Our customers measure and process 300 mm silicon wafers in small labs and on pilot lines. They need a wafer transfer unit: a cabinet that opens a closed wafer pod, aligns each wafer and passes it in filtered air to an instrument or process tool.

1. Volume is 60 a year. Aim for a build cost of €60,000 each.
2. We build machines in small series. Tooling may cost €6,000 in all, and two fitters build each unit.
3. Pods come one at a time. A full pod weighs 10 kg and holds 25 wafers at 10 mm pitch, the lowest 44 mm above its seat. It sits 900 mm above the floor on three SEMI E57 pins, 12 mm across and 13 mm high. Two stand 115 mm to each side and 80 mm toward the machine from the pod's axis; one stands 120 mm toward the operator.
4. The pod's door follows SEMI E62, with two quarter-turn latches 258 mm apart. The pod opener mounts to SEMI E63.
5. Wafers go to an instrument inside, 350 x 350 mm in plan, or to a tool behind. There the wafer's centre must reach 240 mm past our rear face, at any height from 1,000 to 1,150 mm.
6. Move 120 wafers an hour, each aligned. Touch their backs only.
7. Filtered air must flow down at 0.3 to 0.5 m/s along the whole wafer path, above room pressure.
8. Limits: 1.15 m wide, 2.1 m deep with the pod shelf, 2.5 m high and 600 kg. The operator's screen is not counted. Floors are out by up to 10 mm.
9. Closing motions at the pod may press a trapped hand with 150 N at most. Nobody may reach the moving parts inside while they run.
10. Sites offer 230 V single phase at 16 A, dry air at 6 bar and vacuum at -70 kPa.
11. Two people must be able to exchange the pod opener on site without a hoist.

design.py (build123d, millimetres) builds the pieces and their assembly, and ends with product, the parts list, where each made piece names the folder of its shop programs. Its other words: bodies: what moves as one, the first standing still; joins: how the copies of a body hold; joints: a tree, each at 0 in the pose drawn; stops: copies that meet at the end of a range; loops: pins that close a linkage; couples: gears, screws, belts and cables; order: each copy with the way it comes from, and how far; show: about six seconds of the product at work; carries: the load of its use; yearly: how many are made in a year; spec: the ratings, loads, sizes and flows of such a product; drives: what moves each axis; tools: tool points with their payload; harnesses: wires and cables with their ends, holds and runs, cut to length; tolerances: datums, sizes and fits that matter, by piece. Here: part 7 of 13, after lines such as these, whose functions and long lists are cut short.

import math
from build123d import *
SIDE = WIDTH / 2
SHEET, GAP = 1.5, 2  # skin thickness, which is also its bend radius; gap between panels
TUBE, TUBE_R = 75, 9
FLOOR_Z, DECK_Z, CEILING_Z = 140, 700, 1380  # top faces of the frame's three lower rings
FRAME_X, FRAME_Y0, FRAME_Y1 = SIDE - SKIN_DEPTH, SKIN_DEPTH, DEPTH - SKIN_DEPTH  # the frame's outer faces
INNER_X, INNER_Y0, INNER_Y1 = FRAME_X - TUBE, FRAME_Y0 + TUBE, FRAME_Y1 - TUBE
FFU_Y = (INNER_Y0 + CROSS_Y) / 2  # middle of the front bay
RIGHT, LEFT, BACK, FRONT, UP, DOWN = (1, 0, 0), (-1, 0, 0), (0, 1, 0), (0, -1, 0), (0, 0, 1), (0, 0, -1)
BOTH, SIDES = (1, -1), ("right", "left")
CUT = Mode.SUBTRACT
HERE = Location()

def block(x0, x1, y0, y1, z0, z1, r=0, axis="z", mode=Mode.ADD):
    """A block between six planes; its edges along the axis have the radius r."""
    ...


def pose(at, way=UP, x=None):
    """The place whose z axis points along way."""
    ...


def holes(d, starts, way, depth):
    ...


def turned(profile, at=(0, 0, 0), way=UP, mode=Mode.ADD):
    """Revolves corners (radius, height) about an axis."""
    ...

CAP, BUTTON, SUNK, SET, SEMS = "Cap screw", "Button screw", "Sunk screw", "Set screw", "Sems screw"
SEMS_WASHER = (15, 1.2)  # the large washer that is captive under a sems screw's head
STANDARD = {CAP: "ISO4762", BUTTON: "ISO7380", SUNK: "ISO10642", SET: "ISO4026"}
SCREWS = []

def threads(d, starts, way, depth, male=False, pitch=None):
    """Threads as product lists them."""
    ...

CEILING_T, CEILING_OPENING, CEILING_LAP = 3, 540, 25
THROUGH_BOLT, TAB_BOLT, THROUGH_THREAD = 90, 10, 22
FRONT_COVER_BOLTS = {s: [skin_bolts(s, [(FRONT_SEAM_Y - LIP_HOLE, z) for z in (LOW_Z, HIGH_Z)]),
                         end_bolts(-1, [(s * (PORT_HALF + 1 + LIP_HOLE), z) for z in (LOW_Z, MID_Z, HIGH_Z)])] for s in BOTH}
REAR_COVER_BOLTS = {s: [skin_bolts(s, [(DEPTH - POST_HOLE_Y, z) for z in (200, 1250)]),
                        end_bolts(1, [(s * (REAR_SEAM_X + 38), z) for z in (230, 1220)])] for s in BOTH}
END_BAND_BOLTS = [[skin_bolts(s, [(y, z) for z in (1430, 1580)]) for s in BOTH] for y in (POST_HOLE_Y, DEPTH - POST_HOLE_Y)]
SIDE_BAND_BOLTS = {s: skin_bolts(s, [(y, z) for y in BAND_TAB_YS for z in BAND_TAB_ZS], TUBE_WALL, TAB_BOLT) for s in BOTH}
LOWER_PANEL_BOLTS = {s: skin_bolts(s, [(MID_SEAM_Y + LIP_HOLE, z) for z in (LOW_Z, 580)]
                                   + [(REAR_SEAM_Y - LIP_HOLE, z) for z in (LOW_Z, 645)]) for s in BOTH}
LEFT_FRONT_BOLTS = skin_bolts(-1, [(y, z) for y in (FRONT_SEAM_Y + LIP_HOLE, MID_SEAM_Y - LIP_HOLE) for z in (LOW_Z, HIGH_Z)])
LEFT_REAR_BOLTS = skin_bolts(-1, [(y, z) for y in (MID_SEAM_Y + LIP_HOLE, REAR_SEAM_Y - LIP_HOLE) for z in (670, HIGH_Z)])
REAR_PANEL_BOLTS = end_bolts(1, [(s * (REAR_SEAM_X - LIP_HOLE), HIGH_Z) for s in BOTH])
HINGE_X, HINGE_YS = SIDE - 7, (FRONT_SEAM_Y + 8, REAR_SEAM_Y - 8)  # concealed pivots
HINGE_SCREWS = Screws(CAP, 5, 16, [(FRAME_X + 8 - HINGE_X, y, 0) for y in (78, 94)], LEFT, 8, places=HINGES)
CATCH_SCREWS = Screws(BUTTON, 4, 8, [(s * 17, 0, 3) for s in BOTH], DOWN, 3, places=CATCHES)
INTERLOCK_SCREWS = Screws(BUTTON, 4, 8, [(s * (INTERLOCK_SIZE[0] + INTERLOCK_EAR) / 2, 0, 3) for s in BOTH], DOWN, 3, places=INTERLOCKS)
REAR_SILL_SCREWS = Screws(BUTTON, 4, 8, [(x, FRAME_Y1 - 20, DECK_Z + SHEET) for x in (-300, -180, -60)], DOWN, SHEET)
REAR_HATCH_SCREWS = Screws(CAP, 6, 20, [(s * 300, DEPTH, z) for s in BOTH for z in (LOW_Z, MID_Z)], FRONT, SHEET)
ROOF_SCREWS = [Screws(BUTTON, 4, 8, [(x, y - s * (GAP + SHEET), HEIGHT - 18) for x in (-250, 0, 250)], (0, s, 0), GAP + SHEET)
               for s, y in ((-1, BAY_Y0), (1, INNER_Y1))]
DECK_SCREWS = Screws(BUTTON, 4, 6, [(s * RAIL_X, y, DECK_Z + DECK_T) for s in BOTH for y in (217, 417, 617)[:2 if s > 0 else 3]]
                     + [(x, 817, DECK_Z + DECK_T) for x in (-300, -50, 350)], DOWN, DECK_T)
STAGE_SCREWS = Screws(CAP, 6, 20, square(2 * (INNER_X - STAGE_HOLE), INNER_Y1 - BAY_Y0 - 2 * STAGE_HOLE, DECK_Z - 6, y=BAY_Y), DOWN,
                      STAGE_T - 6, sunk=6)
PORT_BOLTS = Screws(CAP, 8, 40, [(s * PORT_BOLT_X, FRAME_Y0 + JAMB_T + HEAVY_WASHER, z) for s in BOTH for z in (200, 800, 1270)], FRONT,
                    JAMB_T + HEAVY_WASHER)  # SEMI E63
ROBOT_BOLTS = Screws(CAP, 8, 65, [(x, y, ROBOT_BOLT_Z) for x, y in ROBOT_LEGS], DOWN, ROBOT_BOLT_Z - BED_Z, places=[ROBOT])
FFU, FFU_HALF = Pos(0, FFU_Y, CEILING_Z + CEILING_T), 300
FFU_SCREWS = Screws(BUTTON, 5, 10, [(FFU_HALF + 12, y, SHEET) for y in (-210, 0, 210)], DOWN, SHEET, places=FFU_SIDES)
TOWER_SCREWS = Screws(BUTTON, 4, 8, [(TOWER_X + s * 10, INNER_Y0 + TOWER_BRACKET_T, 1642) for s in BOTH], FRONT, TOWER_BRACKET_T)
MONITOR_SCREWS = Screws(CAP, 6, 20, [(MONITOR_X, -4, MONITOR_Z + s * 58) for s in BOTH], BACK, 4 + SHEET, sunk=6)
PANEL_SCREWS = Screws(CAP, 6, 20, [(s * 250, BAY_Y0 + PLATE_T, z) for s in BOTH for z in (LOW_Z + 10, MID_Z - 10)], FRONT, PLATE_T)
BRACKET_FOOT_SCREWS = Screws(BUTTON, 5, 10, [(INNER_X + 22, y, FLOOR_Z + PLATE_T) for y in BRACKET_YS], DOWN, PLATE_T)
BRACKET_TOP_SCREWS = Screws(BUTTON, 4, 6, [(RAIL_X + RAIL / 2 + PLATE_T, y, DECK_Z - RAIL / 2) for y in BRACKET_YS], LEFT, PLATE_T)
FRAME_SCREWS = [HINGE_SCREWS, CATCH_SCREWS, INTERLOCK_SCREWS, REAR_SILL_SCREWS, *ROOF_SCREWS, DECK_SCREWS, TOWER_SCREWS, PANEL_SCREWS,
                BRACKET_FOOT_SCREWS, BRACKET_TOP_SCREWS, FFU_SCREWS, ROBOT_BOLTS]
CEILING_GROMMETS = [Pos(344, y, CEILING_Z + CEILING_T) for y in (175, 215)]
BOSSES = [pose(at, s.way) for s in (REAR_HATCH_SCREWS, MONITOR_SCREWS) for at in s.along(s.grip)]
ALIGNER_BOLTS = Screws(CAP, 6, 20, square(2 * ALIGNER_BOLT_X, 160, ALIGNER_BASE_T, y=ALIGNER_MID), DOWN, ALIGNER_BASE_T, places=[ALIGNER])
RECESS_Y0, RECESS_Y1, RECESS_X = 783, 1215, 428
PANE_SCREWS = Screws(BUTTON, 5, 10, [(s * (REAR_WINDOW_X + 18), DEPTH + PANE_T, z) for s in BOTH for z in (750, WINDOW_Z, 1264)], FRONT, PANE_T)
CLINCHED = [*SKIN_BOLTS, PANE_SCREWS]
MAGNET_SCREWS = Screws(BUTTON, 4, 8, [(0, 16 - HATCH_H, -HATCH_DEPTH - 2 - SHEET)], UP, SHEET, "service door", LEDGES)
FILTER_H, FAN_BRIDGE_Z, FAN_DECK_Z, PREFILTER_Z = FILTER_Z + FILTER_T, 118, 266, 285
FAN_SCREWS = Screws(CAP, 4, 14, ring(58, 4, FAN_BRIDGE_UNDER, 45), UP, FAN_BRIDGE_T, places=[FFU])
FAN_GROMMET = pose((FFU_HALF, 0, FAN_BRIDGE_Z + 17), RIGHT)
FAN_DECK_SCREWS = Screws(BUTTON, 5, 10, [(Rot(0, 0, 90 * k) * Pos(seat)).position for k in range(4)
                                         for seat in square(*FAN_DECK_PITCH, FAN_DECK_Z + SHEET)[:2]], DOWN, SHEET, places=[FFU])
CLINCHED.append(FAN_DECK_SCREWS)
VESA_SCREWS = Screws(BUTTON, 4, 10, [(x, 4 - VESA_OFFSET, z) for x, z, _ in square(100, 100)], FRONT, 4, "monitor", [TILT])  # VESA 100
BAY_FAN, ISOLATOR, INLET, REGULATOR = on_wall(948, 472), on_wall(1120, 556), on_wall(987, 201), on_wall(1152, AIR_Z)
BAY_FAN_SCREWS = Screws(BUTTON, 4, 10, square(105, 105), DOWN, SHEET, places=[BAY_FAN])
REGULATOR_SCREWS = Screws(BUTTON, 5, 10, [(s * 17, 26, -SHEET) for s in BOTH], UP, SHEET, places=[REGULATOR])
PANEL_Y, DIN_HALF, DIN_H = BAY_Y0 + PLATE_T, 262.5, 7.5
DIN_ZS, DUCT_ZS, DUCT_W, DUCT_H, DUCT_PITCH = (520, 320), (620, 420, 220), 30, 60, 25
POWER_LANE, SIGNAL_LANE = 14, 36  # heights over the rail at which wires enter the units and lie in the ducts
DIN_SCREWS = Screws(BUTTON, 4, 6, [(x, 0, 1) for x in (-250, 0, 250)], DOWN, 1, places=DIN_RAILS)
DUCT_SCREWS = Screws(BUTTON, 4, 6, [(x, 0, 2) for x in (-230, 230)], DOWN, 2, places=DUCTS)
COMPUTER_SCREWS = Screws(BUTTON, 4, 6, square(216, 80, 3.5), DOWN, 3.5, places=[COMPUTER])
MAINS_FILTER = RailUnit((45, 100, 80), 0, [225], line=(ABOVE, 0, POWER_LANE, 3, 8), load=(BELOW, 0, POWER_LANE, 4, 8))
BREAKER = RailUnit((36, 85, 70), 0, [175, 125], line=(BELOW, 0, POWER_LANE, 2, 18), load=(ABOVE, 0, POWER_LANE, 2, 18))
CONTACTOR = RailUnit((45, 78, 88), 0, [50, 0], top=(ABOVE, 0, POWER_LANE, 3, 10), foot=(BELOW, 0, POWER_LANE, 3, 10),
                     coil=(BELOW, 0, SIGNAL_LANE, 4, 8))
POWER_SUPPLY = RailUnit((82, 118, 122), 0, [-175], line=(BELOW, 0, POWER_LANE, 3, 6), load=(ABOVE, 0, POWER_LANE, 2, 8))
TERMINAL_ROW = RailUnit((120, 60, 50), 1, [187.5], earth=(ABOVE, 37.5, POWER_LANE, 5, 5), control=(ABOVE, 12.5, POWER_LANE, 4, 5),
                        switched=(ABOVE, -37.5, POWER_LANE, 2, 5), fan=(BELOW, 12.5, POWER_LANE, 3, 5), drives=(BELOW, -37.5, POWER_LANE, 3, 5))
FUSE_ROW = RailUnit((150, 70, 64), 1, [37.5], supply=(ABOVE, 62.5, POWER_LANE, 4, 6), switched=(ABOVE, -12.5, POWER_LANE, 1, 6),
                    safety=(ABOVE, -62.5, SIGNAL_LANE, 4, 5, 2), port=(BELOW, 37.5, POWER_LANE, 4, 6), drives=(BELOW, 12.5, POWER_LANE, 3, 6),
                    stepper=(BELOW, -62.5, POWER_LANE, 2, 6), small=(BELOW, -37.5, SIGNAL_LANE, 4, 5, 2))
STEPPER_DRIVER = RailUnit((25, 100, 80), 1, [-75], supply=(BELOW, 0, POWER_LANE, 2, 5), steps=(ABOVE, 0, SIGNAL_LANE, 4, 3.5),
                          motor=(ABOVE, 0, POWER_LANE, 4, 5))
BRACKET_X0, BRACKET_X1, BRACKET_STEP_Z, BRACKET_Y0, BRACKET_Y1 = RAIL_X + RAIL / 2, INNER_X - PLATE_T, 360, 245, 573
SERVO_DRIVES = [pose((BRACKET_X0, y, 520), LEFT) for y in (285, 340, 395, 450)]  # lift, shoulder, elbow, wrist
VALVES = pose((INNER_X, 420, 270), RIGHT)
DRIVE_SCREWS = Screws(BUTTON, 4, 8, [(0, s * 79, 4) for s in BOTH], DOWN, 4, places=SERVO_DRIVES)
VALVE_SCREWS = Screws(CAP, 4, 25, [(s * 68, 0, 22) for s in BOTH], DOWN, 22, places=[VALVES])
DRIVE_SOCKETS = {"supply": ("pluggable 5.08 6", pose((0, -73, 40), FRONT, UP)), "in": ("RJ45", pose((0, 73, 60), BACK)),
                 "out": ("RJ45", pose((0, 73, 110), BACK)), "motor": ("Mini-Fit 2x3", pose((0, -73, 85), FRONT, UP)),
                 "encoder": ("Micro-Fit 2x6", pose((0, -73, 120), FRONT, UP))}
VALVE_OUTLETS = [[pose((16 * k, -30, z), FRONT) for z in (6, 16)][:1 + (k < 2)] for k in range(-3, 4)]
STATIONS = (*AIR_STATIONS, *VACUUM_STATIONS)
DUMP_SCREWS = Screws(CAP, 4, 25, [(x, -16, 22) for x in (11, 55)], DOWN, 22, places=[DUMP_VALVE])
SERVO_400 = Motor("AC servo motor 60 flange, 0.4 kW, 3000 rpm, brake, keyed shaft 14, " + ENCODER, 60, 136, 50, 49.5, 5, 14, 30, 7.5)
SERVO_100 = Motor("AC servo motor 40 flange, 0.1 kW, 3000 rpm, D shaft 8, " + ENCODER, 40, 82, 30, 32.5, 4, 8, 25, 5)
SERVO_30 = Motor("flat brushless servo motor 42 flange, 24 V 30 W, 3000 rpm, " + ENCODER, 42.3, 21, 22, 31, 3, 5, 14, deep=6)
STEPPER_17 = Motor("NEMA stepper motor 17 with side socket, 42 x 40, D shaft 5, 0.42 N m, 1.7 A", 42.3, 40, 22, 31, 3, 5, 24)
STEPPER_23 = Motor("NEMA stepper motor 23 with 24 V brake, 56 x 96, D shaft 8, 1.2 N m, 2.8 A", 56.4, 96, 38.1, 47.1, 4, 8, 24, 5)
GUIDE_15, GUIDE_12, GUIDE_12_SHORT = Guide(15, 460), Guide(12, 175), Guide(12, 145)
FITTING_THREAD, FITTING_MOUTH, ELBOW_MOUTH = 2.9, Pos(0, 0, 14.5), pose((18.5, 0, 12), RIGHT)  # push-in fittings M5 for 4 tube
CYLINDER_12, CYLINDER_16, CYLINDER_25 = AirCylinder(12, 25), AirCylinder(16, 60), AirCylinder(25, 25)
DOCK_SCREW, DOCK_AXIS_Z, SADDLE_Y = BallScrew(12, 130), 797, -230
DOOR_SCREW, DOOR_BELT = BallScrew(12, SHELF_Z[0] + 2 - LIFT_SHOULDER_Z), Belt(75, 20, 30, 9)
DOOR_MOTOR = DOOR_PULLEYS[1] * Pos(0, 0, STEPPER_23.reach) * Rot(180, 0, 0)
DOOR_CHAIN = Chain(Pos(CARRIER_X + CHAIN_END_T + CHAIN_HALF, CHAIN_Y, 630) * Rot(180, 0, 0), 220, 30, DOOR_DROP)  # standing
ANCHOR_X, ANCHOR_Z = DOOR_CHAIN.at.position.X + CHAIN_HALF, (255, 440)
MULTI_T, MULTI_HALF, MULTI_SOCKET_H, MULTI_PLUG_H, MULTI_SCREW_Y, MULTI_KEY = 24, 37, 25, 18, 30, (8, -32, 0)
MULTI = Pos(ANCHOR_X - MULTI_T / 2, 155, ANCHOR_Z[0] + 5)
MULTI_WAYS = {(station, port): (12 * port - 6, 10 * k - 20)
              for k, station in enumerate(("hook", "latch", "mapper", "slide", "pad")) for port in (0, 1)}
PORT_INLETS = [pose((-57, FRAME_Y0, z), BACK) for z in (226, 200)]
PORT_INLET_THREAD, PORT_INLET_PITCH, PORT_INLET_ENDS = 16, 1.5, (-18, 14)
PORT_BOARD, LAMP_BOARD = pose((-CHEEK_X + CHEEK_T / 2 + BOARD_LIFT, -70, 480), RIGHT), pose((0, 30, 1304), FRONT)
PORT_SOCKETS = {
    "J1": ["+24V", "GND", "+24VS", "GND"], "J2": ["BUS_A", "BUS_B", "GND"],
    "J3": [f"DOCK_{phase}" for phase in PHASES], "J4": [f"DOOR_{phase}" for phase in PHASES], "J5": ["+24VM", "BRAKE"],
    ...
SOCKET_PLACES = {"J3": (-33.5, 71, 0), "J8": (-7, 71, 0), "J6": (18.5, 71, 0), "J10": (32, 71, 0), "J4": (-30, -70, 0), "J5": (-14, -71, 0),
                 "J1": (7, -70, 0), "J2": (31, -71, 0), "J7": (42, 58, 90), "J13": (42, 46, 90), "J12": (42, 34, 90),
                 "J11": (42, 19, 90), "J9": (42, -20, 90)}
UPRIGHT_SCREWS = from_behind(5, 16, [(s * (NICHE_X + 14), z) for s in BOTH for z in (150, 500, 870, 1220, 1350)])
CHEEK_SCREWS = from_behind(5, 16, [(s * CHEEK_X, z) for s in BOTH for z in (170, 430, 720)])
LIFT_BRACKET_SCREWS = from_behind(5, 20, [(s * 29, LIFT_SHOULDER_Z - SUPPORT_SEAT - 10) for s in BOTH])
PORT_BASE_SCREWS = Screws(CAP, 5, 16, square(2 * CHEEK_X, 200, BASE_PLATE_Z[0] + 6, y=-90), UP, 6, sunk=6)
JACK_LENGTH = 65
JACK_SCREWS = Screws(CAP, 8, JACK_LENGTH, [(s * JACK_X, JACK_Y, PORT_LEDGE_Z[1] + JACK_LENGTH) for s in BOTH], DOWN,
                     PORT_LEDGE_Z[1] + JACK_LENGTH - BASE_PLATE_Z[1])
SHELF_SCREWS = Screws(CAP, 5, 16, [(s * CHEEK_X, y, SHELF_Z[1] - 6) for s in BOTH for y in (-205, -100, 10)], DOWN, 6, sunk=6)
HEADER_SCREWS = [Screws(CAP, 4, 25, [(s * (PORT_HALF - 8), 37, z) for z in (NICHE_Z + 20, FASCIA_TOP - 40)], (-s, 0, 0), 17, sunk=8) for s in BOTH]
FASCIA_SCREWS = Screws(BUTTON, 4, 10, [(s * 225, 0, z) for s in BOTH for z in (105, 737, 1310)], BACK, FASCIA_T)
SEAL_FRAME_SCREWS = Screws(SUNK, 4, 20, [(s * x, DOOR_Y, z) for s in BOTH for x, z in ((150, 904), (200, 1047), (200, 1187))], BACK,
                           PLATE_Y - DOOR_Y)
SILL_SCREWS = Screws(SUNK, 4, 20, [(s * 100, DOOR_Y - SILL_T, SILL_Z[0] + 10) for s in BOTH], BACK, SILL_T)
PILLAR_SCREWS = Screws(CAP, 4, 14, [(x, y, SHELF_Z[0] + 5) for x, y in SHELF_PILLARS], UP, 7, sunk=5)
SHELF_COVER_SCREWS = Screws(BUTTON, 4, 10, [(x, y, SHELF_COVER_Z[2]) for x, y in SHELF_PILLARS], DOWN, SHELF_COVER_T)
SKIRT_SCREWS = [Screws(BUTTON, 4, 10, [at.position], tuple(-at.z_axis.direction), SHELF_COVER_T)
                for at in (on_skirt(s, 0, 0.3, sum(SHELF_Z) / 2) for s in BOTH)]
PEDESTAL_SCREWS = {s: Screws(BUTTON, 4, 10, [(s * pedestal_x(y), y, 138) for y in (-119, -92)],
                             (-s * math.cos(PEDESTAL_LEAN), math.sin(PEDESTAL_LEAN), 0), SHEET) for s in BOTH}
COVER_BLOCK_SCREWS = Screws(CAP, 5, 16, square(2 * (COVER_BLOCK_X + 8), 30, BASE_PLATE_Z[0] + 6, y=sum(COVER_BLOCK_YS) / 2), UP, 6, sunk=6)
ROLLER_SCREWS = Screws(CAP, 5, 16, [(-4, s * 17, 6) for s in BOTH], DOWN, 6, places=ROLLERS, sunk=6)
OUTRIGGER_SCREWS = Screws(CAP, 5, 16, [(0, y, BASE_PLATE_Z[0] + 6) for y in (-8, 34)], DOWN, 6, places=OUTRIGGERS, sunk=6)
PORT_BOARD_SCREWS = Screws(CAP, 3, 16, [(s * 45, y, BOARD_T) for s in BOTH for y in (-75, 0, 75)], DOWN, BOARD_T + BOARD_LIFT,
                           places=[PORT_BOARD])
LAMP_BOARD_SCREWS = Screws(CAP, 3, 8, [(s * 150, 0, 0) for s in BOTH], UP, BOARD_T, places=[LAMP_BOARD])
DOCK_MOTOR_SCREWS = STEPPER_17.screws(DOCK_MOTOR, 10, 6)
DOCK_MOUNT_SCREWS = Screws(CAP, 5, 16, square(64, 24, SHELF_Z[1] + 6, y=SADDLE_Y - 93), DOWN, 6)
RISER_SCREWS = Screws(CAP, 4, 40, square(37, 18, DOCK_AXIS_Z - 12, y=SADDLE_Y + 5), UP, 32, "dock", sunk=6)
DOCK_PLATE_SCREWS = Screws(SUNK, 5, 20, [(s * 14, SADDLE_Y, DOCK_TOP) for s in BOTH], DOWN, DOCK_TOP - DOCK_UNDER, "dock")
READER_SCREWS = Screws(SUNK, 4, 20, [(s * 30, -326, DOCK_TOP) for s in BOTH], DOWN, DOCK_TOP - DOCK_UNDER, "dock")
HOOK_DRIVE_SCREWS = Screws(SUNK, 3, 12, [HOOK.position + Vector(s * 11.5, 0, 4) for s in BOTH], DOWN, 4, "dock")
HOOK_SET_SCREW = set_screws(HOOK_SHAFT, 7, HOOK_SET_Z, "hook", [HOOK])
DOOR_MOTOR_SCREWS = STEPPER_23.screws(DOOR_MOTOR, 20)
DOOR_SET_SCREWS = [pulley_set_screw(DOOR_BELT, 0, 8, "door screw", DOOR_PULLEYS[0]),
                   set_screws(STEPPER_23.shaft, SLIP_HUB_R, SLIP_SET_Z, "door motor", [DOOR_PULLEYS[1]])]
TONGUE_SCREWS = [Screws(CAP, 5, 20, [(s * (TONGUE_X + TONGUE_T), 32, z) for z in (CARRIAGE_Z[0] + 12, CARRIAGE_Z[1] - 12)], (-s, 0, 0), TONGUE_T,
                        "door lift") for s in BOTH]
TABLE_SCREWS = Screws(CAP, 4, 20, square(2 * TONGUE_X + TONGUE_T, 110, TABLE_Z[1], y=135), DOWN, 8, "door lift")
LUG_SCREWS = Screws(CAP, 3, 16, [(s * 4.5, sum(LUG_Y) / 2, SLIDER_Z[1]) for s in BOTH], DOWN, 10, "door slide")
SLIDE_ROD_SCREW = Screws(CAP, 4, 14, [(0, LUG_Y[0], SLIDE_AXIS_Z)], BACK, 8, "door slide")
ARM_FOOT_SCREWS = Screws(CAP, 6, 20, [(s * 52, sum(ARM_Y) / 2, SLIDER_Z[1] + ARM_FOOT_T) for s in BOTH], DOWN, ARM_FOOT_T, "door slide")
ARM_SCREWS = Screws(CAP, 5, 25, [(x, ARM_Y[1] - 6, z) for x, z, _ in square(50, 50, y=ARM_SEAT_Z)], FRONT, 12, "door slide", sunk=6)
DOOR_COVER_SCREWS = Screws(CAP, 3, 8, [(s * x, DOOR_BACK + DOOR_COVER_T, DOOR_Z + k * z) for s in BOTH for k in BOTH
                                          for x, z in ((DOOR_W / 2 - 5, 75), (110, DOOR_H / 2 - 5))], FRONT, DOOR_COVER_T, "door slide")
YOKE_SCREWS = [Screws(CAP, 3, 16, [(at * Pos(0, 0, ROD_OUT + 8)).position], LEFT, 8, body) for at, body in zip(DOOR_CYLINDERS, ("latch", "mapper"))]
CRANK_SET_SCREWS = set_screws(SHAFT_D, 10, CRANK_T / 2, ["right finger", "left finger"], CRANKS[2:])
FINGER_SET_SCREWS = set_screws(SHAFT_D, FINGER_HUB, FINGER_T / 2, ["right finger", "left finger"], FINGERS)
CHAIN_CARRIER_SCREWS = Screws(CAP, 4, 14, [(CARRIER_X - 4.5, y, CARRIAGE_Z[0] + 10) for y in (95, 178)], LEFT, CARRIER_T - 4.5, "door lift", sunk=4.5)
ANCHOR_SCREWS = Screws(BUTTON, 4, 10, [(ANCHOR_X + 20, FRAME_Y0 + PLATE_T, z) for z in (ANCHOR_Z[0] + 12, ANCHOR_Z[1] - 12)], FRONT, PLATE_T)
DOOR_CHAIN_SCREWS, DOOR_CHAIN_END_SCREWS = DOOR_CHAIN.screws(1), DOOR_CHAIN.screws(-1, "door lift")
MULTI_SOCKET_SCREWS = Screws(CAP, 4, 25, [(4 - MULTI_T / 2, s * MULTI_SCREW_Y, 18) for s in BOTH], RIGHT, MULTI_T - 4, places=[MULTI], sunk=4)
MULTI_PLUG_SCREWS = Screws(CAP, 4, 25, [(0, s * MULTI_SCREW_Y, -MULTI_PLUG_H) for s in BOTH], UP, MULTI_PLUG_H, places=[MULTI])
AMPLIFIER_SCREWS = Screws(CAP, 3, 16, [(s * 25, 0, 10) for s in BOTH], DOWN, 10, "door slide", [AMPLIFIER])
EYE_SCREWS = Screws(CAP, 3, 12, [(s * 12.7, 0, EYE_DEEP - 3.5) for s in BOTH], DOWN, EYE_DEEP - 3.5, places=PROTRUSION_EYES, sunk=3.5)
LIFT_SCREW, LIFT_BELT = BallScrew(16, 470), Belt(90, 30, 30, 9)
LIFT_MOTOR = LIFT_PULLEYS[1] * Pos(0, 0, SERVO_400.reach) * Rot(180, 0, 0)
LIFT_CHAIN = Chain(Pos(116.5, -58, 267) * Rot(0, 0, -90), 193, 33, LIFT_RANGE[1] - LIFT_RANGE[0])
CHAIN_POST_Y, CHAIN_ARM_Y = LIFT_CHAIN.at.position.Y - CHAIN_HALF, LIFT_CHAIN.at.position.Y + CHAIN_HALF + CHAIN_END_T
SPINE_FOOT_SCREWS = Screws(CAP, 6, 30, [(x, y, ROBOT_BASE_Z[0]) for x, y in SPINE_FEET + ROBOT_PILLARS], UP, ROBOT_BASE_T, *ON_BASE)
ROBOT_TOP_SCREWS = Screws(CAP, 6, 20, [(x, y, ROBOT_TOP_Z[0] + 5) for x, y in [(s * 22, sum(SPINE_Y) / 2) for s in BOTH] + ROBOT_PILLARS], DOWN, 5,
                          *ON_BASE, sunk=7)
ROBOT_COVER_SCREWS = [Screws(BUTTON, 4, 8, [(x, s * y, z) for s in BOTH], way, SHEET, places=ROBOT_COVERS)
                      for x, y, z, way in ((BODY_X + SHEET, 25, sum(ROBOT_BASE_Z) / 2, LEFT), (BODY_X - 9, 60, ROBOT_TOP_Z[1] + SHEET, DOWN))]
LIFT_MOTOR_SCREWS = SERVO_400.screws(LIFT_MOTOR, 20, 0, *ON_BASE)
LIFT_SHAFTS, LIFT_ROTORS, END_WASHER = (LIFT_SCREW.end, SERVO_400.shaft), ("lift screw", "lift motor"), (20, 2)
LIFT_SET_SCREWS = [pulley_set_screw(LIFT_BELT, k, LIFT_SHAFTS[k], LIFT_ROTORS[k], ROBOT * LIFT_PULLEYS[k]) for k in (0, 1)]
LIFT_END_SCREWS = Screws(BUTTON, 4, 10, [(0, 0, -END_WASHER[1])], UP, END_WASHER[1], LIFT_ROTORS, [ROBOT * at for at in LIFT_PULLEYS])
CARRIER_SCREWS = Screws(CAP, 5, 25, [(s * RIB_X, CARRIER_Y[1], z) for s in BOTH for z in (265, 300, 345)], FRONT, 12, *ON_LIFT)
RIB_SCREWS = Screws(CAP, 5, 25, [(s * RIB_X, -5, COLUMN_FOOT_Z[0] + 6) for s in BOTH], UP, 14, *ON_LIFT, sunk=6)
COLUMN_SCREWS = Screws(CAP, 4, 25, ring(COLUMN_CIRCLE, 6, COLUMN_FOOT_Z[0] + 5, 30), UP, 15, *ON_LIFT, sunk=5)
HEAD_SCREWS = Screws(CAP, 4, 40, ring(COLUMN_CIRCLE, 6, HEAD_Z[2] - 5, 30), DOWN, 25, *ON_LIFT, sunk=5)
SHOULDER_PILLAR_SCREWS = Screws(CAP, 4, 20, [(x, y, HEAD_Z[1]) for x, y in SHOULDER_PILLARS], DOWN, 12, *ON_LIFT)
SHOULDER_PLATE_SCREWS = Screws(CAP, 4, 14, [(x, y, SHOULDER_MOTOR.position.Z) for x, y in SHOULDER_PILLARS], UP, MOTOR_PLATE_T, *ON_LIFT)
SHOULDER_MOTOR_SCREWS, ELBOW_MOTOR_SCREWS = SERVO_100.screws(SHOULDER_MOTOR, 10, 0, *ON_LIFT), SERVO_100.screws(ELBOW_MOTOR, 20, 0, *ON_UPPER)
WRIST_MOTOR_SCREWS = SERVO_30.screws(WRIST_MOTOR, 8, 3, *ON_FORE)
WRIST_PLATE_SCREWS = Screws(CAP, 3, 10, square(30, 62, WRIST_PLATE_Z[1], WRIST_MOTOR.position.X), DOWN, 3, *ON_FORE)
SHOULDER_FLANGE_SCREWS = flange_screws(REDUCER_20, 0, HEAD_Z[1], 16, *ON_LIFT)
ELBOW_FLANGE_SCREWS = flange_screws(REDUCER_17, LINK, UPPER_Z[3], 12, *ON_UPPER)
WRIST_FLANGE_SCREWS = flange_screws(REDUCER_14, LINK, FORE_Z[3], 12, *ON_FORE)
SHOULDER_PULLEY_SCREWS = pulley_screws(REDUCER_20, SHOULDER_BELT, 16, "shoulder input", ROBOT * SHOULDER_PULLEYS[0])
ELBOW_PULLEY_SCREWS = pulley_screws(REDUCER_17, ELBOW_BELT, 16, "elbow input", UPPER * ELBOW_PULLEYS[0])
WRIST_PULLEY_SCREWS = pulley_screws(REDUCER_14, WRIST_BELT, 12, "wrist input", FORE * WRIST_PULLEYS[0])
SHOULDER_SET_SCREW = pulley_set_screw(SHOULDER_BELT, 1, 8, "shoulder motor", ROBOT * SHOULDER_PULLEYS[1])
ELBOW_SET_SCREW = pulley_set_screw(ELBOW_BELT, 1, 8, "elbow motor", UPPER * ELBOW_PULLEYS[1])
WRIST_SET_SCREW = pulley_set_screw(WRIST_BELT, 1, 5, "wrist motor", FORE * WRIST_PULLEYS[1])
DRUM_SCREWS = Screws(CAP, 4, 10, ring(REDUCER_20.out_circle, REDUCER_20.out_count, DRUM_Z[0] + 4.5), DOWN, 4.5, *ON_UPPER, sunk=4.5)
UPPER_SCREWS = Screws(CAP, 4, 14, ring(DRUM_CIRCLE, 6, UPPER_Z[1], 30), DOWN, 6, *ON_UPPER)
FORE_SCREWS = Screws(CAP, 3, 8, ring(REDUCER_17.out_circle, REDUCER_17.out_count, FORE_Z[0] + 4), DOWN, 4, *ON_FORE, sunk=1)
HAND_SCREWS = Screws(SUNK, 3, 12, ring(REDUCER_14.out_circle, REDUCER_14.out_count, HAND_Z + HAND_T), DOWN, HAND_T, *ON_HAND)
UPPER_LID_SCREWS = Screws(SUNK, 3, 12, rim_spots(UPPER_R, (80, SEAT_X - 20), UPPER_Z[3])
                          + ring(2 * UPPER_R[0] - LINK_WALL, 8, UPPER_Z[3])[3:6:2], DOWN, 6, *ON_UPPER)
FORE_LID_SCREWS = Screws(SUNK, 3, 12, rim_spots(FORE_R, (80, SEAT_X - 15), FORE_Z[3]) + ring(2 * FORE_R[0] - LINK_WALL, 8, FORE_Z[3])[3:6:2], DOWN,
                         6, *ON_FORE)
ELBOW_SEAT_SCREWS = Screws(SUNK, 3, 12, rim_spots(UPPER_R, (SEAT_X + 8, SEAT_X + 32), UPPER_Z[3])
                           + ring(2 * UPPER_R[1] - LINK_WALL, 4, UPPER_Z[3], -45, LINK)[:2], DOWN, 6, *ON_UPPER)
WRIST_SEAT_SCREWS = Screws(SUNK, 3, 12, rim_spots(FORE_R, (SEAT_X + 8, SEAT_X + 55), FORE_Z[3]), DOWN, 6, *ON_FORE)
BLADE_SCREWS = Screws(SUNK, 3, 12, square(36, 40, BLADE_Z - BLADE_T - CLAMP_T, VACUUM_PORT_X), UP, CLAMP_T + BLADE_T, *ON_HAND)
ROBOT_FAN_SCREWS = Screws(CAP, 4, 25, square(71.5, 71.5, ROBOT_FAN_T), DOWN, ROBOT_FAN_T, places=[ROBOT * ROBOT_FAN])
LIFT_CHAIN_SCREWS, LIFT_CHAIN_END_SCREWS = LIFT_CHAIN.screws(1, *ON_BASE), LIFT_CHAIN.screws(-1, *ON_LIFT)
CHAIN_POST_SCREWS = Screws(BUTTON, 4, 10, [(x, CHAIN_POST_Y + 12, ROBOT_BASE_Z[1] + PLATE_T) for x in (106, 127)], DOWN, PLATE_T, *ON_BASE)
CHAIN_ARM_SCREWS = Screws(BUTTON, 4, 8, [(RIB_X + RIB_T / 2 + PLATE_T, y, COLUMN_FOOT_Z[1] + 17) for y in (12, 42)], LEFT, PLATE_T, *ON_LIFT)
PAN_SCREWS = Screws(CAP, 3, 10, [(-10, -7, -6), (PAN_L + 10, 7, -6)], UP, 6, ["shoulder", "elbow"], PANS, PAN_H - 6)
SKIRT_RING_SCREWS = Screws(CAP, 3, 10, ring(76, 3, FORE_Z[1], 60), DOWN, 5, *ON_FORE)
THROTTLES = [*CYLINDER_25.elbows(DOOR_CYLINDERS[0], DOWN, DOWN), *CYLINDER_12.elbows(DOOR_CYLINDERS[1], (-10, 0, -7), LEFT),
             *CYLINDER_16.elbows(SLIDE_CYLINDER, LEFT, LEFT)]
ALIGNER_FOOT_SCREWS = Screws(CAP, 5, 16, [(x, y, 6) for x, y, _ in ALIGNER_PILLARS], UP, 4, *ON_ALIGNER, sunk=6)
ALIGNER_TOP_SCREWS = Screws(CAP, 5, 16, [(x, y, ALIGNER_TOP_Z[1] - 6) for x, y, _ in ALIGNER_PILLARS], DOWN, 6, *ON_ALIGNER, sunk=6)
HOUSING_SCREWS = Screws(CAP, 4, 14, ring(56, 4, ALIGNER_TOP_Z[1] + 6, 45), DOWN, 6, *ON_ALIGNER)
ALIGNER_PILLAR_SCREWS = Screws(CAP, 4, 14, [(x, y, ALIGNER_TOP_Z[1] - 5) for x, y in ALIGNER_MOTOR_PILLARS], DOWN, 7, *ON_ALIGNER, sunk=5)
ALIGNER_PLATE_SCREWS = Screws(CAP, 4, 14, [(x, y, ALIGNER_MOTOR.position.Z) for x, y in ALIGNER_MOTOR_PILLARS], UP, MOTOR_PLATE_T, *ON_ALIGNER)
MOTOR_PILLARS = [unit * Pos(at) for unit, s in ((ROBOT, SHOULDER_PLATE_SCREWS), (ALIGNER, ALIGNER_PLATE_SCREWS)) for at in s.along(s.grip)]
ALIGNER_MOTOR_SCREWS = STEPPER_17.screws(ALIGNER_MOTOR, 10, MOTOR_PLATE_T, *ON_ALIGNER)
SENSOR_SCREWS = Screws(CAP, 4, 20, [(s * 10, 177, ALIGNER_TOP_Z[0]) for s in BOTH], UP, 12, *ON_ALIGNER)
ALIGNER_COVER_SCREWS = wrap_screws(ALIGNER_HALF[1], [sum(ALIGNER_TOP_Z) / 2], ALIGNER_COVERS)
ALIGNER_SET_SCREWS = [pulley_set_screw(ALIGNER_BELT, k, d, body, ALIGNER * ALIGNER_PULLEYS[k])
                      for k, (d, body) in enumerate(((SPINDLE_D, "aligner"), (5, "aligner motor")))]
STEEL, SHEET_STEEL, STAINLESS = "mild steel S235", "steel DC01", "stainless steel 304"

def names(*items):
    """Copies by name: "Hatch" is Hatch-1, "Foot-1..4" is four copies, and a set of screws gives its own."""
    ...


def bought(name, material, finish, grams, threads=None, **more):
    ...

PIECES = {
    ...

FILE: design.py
    **{s.piece: {"bought": f"{STANDARD[s.kind]} M{s.d}x{s.length}", "finish": "stainless steel"} for s in SCREWS if s.kind != SEMS},
    JACK_SCREWS.piece: bought(f"socket cap screw M8 x {JACK_LENGTH}, A2-70, threaded up to its head", STAINLESS, "stainless steel", 27,
                              threads(JACK_SCREWS.d, [(0, 0, -JACK_LENGTH)], UP, JACK_LENGTH, True)),
    **{f"{SEMS} M5x{length}": bought(f"socket cap screw M5 x {length} with a locking patch and a captive washer {SEMS_WASHER[0]} x {SEMS_WASHER[1]}",
                                     "steel", "zinc steel", grams, threads(5, [(0, 0, SEMS_WASHER[1] - length)], UP, thread, True))
       for length, thread, grams in ((TAB_BOLT, TAB_BOLT - SEMS_WASHER[1], 4.5), (THROUGH_BOLT, THROUGH_THREAD, 17))},
}


# ======================================================================================================================
# Wiring and hoses
# ======================================================================================================================
# Supplies
#   230 V 7.7 A     from the site's 16 A feeder: Power inlet (16 A), Isolator (20 A), Mains filter (16 A); 2.5 mm2; the two breakers
#                   pass 12 A together; earth to studs on the tray and the frame, straps to both doors
#   230 V control   Breaker-1 (C6), 3.1 A: Power supply on 1.5 mm2, and Fan motor (170 W, 1.4 A) on 3 x 0.75 mm2, which bears 8.5 A
#   230 V drives    Breaker-2 (C6), 4.6 A, Contactor-1 and -2 in series: the drives of lift, shoulder and elbow; 1.5 mm2
#   24 V 20 A       Power supply (15 A drawn), by the Fuse row: Computer, Monitor (2 A fuse), Motion controller, Safety relay, Port board, Bay fan;
#                   its 0 V is earthed at one place, by a link to the Terminal row, so that an earth fault blows a fuse (IEC 60204-1)
#   24 V motors     the contactors' third poles, by the Fuse row: Stepper driver, Wrist servo drive, the Port board's drivers and brake,
#                   Dump valve, and the servo drives' safe-torque-off inputs
# Motors
#   lift, its brake         Lift servo drive, with Home sensor-3 and -4 as its limits
#   Robot fan               the 24 V output of Arm servo drive-1, which watches its speed
#   shoulder, elbow, wrist  Arm servo drive-1 and -2, Wrist servo drive; up the column and through the hollow reducers
#   aligner                 Stepper driver; through the stage plate
#   dock, door, its brake   Port board
# Inputs and outputs
#   Safety relay       Stop switch and Door interlock-1 to -3 in two channels; reset button by the contactors' mirror contacts; both coils;
#                      the interlocks' solenoids, which lock while they have current; RUN from the controller;
#                      by the Tool socket, the process tool's stop in two channels, and two contacts that repeat this machine's own chain
#   Motion controller  buttons, light tower, valves, the vacuum switches of pads, blade and chuck, pressure switches and display,
#                      fan speed, Edge sensor; EtherCAT to the servo drives, RS-485 to the Port board, Ethernet to the Computer;
#                      by the Tool socket, slit open from the process tool and arm clear to it
# Ethernet to the process tool by the Host socket
#   Port board         seat and info pad switches, Load key, Tag reader, Home sensor-1 (undocked), -2 and -5 (door up and down),
#                      Docked sensor, Protrusion sensor, Beam amplifier, both reed switches of each cylinder and of the hook, Lamp board
# Air at 6 bar from the Regulator by the Dump valve, vacuum at -70 kPa from Bulkhead elbow-1: 8 tube to the Valve manifold,
#   4 tube on to hook, latch, mapper and door slide (air), and to suction pads, blade and chuck (vacuum)
# The load port parts from the frame at the Hose plug, the Port supply socket and the Port bus socket
HARNESSES, TIE_MOUNTS, MOUNT_H = [], [], 4.5
TIE_BRIDGES, TIE_HOLE, TIE_HOLE_PITCH = [], 4.5, 10
TRAY_X, STRAP_Y, STRAP_Z = RECESS_X - SHEET, 95, 1360  # the doors' earth straps, from the hinge and from the floor
EARTH_STUDS = [("Utility tray-1", pose((TRAY_X, 1060, 170), LEFT)), ("Rear post-1", pose((INNER_X, INNER_Y1 + TUBE / 2, 240), LEFT))]
for door, hinge_y, way in zip(("Service door-1", "Stage door-1"), HINGE_YS, BOTH):
    EARTH_STUDS += [(door, pose((SIDE - SHEET, hinge_y + way * STRAP_Y, STRAP_Z), LEFT)),
                    ("Ceiling right tube-1", pose((FRAME_X, hinge_y + way * STRAP_Y, STRAP_Z), RIGHT))]
SLEEVE, BRAID = "sleeve", "grey braid"  # outside the ducts: over mains wires and fine leads, and over trunks and what moves
ENCODER_CABLE = "5x0.08 screened twisted-pair torsion robot cable"  # two pairs, and the drain wire that earths the screen at the drive
SIGNAL_COLOURS = ("white", "yellow", "grey", "pink", "violet", "orange", "green")


def make_earth_stud():
    with BuildPart() as stud:
        turned([(0, 0), (3.75, 0), (3.75, 1), (2.7, 1), (2.7, 2), (3, 2), (3, 11.4), (2.4, 12), (0, 12)])
    return stud.part


def tie_holes(host, thick):
    """A pair of holes for each cable tie that is laced through this plate."""
    for name, at in TIE_BRIDGES:
        if name == host:
            holes(TIE_HOLE, [(at * Pos(0, s * TIE_HOLE_PITCH / 2, 0)).position for s in BOTH], tuple(-at.z_axis.direction), thick)


def make_tie_mount():
    with BuildPart() as mount:
        block(-10, 10, -10, 10, 0, 1.5, 1)
        block(-5, 5, -5, 5, 1.5, MOUNT_H)
        block(-2.5, 2.5, -5, 5, 1.5, 3.2, mode=CUT)
    return mount.part


def colour(net, k):
    fixed = {"L": "brown", "N": "blue", "PE": "green-yellow", "PE>GND": "green-yellow", "GND": "black"}
    return fixed.get(net.split("_")[0], "red" if net[0] == "+" else SIGNAL_COLOURS[k % len(SIGNAL_COLOURS)])

class Harness:
    """Gathers ends, holds, runs and wires. An end's place has its z out of the socket and its x along the pins."""

    def __init__(self, name, after="Door interlock"):
        self.ends, self.holds, self.runs, self.single, self.cables, self.nets, self.taken = {}, {}, [], [], [], {}, {}
        self.step = {}
        HARNESSES.append({"name": name, "after": names(after)[0], "ends": self.ends, "holds": self.holds, "runs": self.runs,
                          "wires": self.single, "cables": self.cables})

    def after(self, copy=None):
        """The ends and holds that follow are fitted after this copy, or with the harness."""
        self.step = {"after": names(copy)[0]} if copy else {}

    def end(self, key, copy, by, at, **more):
        self.ends[key] = {"on": names(copy)[0], "by": by, "at": list(at.position), "out": list(at.z_axis.direction),
                          "row": list(at.x_axis.direction), **self.step, **more}
        return key

    def plug(self, key, copy, place, socket, **more):
        return self.end(key, copy, socket[0], place * socket[1], **more)

    def elbow(self, k):
        return self.end(f"elbow {k}", f"Speed controller-{k}", "fitting", THROTTLES[k - 1] * ELBOW_MOUTH)

    def valve(self, station, port, length, onward):
        """A hose's way from under a valve to a hold."""
        at = VALVES * VALVE_OUTLETS[STATIONS.index(station)][port]
        key = self.end(f"{station} {port + 1}", "Valve manifold", "fitting", at)
        self.free(key, length, (at.position.X, at.position.Y, self.holds[onward]["at"][2]), onward)
        return key

    def coupling(self, station, port):
        """A hose's end on the port's side of the multi-coupling."""
        return self.end(f"{station} {port + 1}", "Hose socket", "fitting", MULTI * Pos(*MULTI_WAYS[station, port], MULTI_SOCKET_H))

    def port_plug(self, k, tie, out, back):
        """The loop from a tie on the base tube to the port's supply (0) or bus (1) socket."""
        at, (_, y, z) = PORT_INLETS[k] * Pos(0, 0, PORT_INLET_ENDS[1]), self.holds[tie]["at"]
        key = self.end("port", PORT_INLET_COPIES[k], f"M12 {4 + k}", at, keyed="coding")
        return [tie, (out, y, z), (out, back, at.position.Z), (at.position.X, back, at.position.Z), key]

    def socket(self, ref, side, high=30):
        """A socket of the port board, with the way to it from one side."""
        self.ends[ref] = {"board": "Port board-1", "ref": ref, "keyed": "label", "fitted_in_place": True, **self.step}
        self.nets[ref] = PORT_SOCKETS[ref]
        over = (PORT_BOARD * Pos(*SOCKET_PLACES[ref][:2], high)).position
        return [over + Vector(side) * high * 0.7, over, ref]

    def stud(self, k, out):
        host, at = EARTH_STUDS[k - 1]
        return self.end(f"stud {k}", f"Earth stud-{k}" if k % 2 else host, "ring M6", pose((at * Pos(0, 0, 1)).position, out, at.z_axis.direction))

    def terminals(self, label, copy, unit, *groups):
        place = unit.places[int(names(copy)[0].rpartition("-")[2]) - 1]
        for name in groups:
            pins = [(place * Pos(entry)).position for entry in unit.entries(name)]
            self.end(f"{label} {name}", copy, "ferrule", pose((pins[0] + pins[-1]) / 2, (0, 0, -unit.terminals[name][0])),
                     pins={str(k): list(pin) for k, pin in enumerate(pins, 1)})

    def hold(self, key, at, along, **how):
        """A loose breakout, or with how a hold."""
        key = key or f"tie {len(self.holds) + 1}"
        self.holds[key] = {**how, "at": list(at), "along": list(along), **(self.step if how else {})}
        return key

    def tie(self, host, seat, normal, along, bundle, key=None, at=HERE):
        """A tie round a bundle of that diameter, on a mount that is stuck to the host; at: where the host's own coordinates lie."""
        place = at * pose(seat, normal, along)
        TIE_MOUNTS.append((names(host)[0], place))
        return self.hold(key, (place * Pos(0, 0, MOUNT_H + bundle / 2 + 0.5)).position, place.x_axis.direction, tie=f"Tie mount-{len(TIE_MOUNTS)}")

    def lace(self, host, seat, normal, along, bundle, key=None, at=HERE):
        """The same through two holes of an inner plate, round the bridge between them."""
        TIE_BRIDGES.append((host, pose(seat, normal, along)))
        place = at * TIE_BRIDGES[-1][1]
        return self.hold(key, (place * Pos(0, 0, bundle / 2 + 1)).position, place.x_axis.direction, tie=names(host)[0])

    def tape(self, host, at, along, key=None):
        return self.hold(key, at, along, by="tape", on=names(host)[0])

    def free(self, *via, **more):
        """Ends and holds; after each its free length to the next, and the points that the fitter leads it through."""
        self.runs.append({"via": [item if isinstance(item, (str, int)) else list(item) for item in via], **more})

    def run(self, *via, **more):
        """The same, bent by hand along the points, which give its lengths."""
        self.free(*[step for item in via[:-1] for step in ([item, 0] if isinstance(item, str) else [item])], via[-1], dressed=True, **more)

    def duct(self, k, *keys, onward, way=1):
        """A trunk in a duct, with a drop to each of these ends; it leaves at the right (1) or left (-1) end and goes onward."""
        y, z = self.ends[keys[0]]["at"][1], DUCT_ZS[k]
        keys = sorted(keys, key=lambda key: way * round(self.ends[key]["at"][0]))
        last, last_x = [keys[0], (self.ends[keys[0]]["at"][0], y, z)], self.ends[keys[0]]["at"][0]
        for key in keys[1:]:
            x = round(self.ends[key]["at"][0])
            fork = f"duct {k + 1} at {x}"
            if fork not in self.holds:
                self.run(*last, self.hold(fork, (x + way * 22, y, z), RIGHT), **{"in": f"Wiring duct-{k + 1}"} if abs(x - last_x) > 70 else {})
            self.run(fork, (x, y, z), key)
            last, last_x = [fork], x
        self.run(*last, *onward)

    def pin(self, key, net):
        """The end's next free pin for a net."""
        taken = self.taken.setdefault(key, [])
        fitting = [k for k, name in enumerate(self.nets[key], 1) if name == net] if key in self.nets else [len(taken) + 1]
        taken.append(next((k for k in fitting if k not in taken), fitting[0]))
        return str(taken[-1])

    def wires(self, a, b, size, amps, *nets):
        self.single += [[net, f"{a}.{self.pin(a, net)}", f"{b}.{self.pin(b, net)}", f"{size} {colour(net, len(self.single) + k)}",
                         amps * (net != "PE")] for k, net in enumerate(nets)]

    def cable(self, a, b, kind, amps=0, *nets, **more):
        cores = [[net, self.pin(a, net), self.pin(b, net), colour(net, k), amps * (net != "PE")] for k, net in enumerate(nets)]
        self.cables.append({"kind": kind, "from": a, "to": b, **({"cores": cores} if cores else {"amps": amps} if amps else {}), **more})

    def hose(self, a, b, d=4):
        self.cable(a, b, f"PU hose {d}x{0.625 * d:g}", d=d)


POWER_Y, SIGNAL_Y, LINK_X = PANEL_Y + DIN_H + POWER_LANE, PANEL_Y + DIN_H + SIGNAL_LANE, 283  # the ducts are linked at their ends
POWER_Z, SIGNAL_Z, HOSE_Z, TRUNK_X = 325, 215, 260, 350  # trunks along the right side
ROOF_LANE_X, FAN_LEAD_Z = 410, (FFU * FAN_GROMMET).position.Z
DRIVE_COPIES = ("Lift servo drive", "Arm servo drive-1", "Arm servo drive-2", "Wrist servo drive")
PORT_INLET_COPIES = ("Port supply socket", "Port bus socket")


def to_fan(h, side, *via):
    h.after("Fan motor")
    h.run(*via, (270, FFU_Y + side * 3, FAN_LEAD_Z), h.lace("Fan bridge", (215, side * 12, FAN_BRIDGE_Z + SHEET), UP, RIGHT, 5, at=FFU),
          h.end("fan", "Fan motor", "spring", pose((46, FFU_Y + side * 8, FAN_LEAD_Z), RIGHT), pitch=3.5))
    h.after()


def wire_power():
    h = Harness("Power")
    h.terminals("filter", "Mains filter", MAINS_FILTER, "line", "load")
    h.terminals("supply", "Power supply", POWER_SUPPLY, "line", "load")
    h.terminals("row", "Terminal row", TERMINAL_ROW, "earth", "control", "switched")
    h.terminals("fuses", "Fuse row", FUSE_ROW, "supply", "switched")
    for k in (1, 2):
        h.terminals(f"Q{k}", f"Breaker-{k}", BREAKER, "line", "load")
        h.terminals(f"K{k}", f"Contactor-{k}", CONTACTOR, "top", "foot")
    feed = h.hold("feed", (LINK_X, POWER_Y, 575), UP)
    h.duct(0, "filter line", "Q1 load", "Q2 load", "K1 top", "K2 top", "supply load", onward=[(LINK_X, POWER_Y, DUCT_ZS[0]), feed])
    h.duct(1, "filter load", "Q1 line", "Q2 line", "K1 foot", "K2 foot", "supply line", "row earth", "row control", "row switched", "fuses supply",
           "fuses switched", onward=[(LINK_X, POWER_Y, DUCT_ZS[1]), feed])
    # behind the utility tray
    h.end("inlet", "Power inlet", "screw", INLET * pose((0, 0, -14), DOWN), pitch=8)
    h.end("isolator", "Isolator", "ferrule", ISOLATOR * pose((0, 0, -50), DOWN), pitch=4.5)
    h.run("inlet", (385, 987, 201), (385, 1060, 201), (418, 1100, 201), h.hold("low", (418, 1130, 201), BACK),
          h.tie("Utility tray", (TRAY_X, 1160, 201), LEFT, BACK, 7), (418, 1195, 201), h.hold("rear", (418, 1195, 270), UP),
          h.tie("Utility tray", (TRAY_X, 1195, 400), LEFT, UP, 7),
          (418, 1195, 595), h.hold("high", (418, 1160, 595), BACK), *[h.tie("Utility tray", (TRAY_X, y, 595), LEFT, BACK, 7) for y in (1110, 930)],
          (418, POWER_Y, 595), (LINK_X, POWER_Y, 595), feed, cover=SLEEVE)
    h.run("low", (418, 1110, 201), (420, 1095, 170), h.stud(1, BACK))
    h.run("high", (418, 1135, 595), (345, 1120, 595), (345, 1120, 556), "isolator", cover=SLEEVE)
    h.run("rear", (418, 1195, 235), (361, 1240, 240), h.stud(2, FRONT))

    h.wires("inlet", "isolator", "2.5 mm2", 7.7, "L_IN", "N_IN")
    h.wires("isolator", "filter line", "2.5 mm2", 7.7, "L_ON", "N_ON")
    h.nets["stud 1"] = ["PE"]
    for a, b in (("inlet", "stud 1"), *[("row earth", other) for other in ("stud 1", "stud 2", "filter line")]):
        h.wires(a, b, "2.5 mm2", 0, "PE")
    for key in ("Q1 line", "Q2 line"):
        h.wires("filter load", key, "1.5 mm2", 4.6, "L_F", "N_F")
    h.wires("Q1 load", "row control", "1.5 mm2", 3.1, "L_C", "N_C")
    h.wires("row control", "supply line", "1.5 mm2", 1.7, "L_C", "N_C")
    h.wires("row earth", "supply line", "1.5 mm2", 0, "PE")
    h.wires("Q2 load", "K1 top", "1.5 mm2", 4.6, "L_D", "N_D")
    h.wires("supply load", "fuses supply", "4 mm2 flex", 14.5, "+24V", "GND")
    h.wires("row earth", "fuses supply", "2.5 mm2", 0, "PE>GND")
    h.wires("fuses supply", "K1 top", "1.5 mm2", 6, "+24V")
    h.wires("K1 foot", "K2 foot", "1.5 mm2", 6, "L_K", "N_K", "+24VK")
    h.wires("K2 top", "row switched", "1.5 mm2", 4.6, "L_M", "N_M")
    h.wires("K2 top", "fuses switched", "1.5 mm2", 6, "+24VS")


def wire_feeders():
    """Along the right side to the drives, the port and the fan."""
    h = Harness("Stepper feed")
    h.terminals("fuses", "Fuse row", FUSE_ROW, "stepper")
    h.terminals("stepper", "Stepper driver", STEPPER_DRIVER, "supply")
    h.run("fuses stepper", *[(*end["at"][:2], DUCT_ZS[2]) for end in h.ends.values()], "stepper supply")
    h.wires("fuses stepper", "stepper supply", "0.75 mm2", 1.5, "+24VS", "GND")
    h = Harness("Feeders")
    h.terminals("row", "Terminal row", TERMINAL_ROW, "fan", "drives")
    h.terminals("fuses", "Fuse row", FUSE_ROW, "port", "drives")
    out = h.hold("out", (LINK_X, POWER_Y, POWER_Z - 30), UP)
    h.duct(2, "row fan", "row drives", "fuses port", "fuses drives", onward=[(LINK_X, POWER_Y, DUCT_ZS[2]), out])
    h.run(out, (LINK_X, POWER_Y, POWER_Z), (TRUNK_X, POWER_Y + 15, POWER_Z), (TRUNK_X + 3, 800, POWER_Z),
          h.tie("Mid post", (INNER_X, 737, POWER_Z), LEFT, BACK, 14), h.lace("Drive bracket", (BRACKET_X1, 555, POWER_Z), LEFT, BACK, 14, "drives"),
          h.lace("Drive bracket", (BRACKET_X1, 280, POWER_Z), LEFT, BACK, 10, "front"), cover=SLEEVE)
    last = ["drives", (TRUNK_X, 535, POWER_Z), (300, 520, POWER_Z + 10), (306, 505, 390)]
    for k in (3, 2, 1, 0):
        y, key = SERVO_DRIVES[k].position.Y, h.plug(f"drive {k + 1}", DRIVE_COPIES[k], SERVO_DRIVES[k], DRIVE_SOCKETS["supply"], keyed="colour")
        h.nets[key] = ["L_M", "N_M", "PE", "+24V", "GND", "+24VS"]
        fork = h.lace("Drive bracket", (BRACKET_X0, y + 25, 390), LEFT, BACK, 8) if k % 3 == 0 else h.hold(f"fork {k}", (306, y + 25, 390), BACK)
        h.run(*last, fork, (306, y, 390), (275, y, 390), key, cover=SLEEVE)
        last = [fork]
    h.run("front", (TRUNK_X, 200, POWER_Z), (330, 115, 200), (280, 115, 149), h.tie("Base front tube", (220, 115, FLOOR_Z), UP, RIGHT, 7),
          *h.port_plug(0, h.tie("Base front tube", (0, 115, FLOOR_Z), UP, RIGHT, 7), -125, 165))
    x, y, _ = CEILING_GROMMETS[1].position
    h.run("front", (TRUNK_X, 210, POWER_Z), (385, 143, POWER_Z + 25),
          *[h.tie("Front post", (385, INNER_Y0, z), BACK, UP, 6) for z in (450, 830, 1210)],
          (385, 143, 1245), (x, y, 1290), (x, y, 1425), (375, 270, 1420), (375, 310, 1391),
          h.tie("Ceiling plate", (375, 360, CEILING_Z + CEILING_T), UP, BACK, 6, "roof"))
    to_fan(h, 1, "roof", (375, FFU_Y + 3, 1391), (345, FFU_Y + 3, FAN_LEAD_Z))

    for a, b in (("row drives", "drive 3"), ("drive 3", "drive 2"), ("drive 2", "drive 1")):  # twin ferrules
        h.wires(a, b, "1.5 mm2", 4.6, "L_M", "N_M", "PE")
    for a, b in (("fuses drives", "drive 4"), ("drive 4", "drive 3"), ("drive 3", "drive 2"), ("drive 2", "drive 1")):
        h.wires(a, b, "0.75 mm2", 2.5, "+24V", "GND")
        h.wires(a, b, "0.75 mm2", 1.5, "+24VS")  # the wrist's power, and every drive's safe-torque-off input
    h.cable("fuses port", "port", "4x0.5 cable", 3, *PORT_SOCKETS["J1"])
    h.cable("row fan", "fan", "3x0.75 cable", 1.4, "L_C", "N_C", "PE")
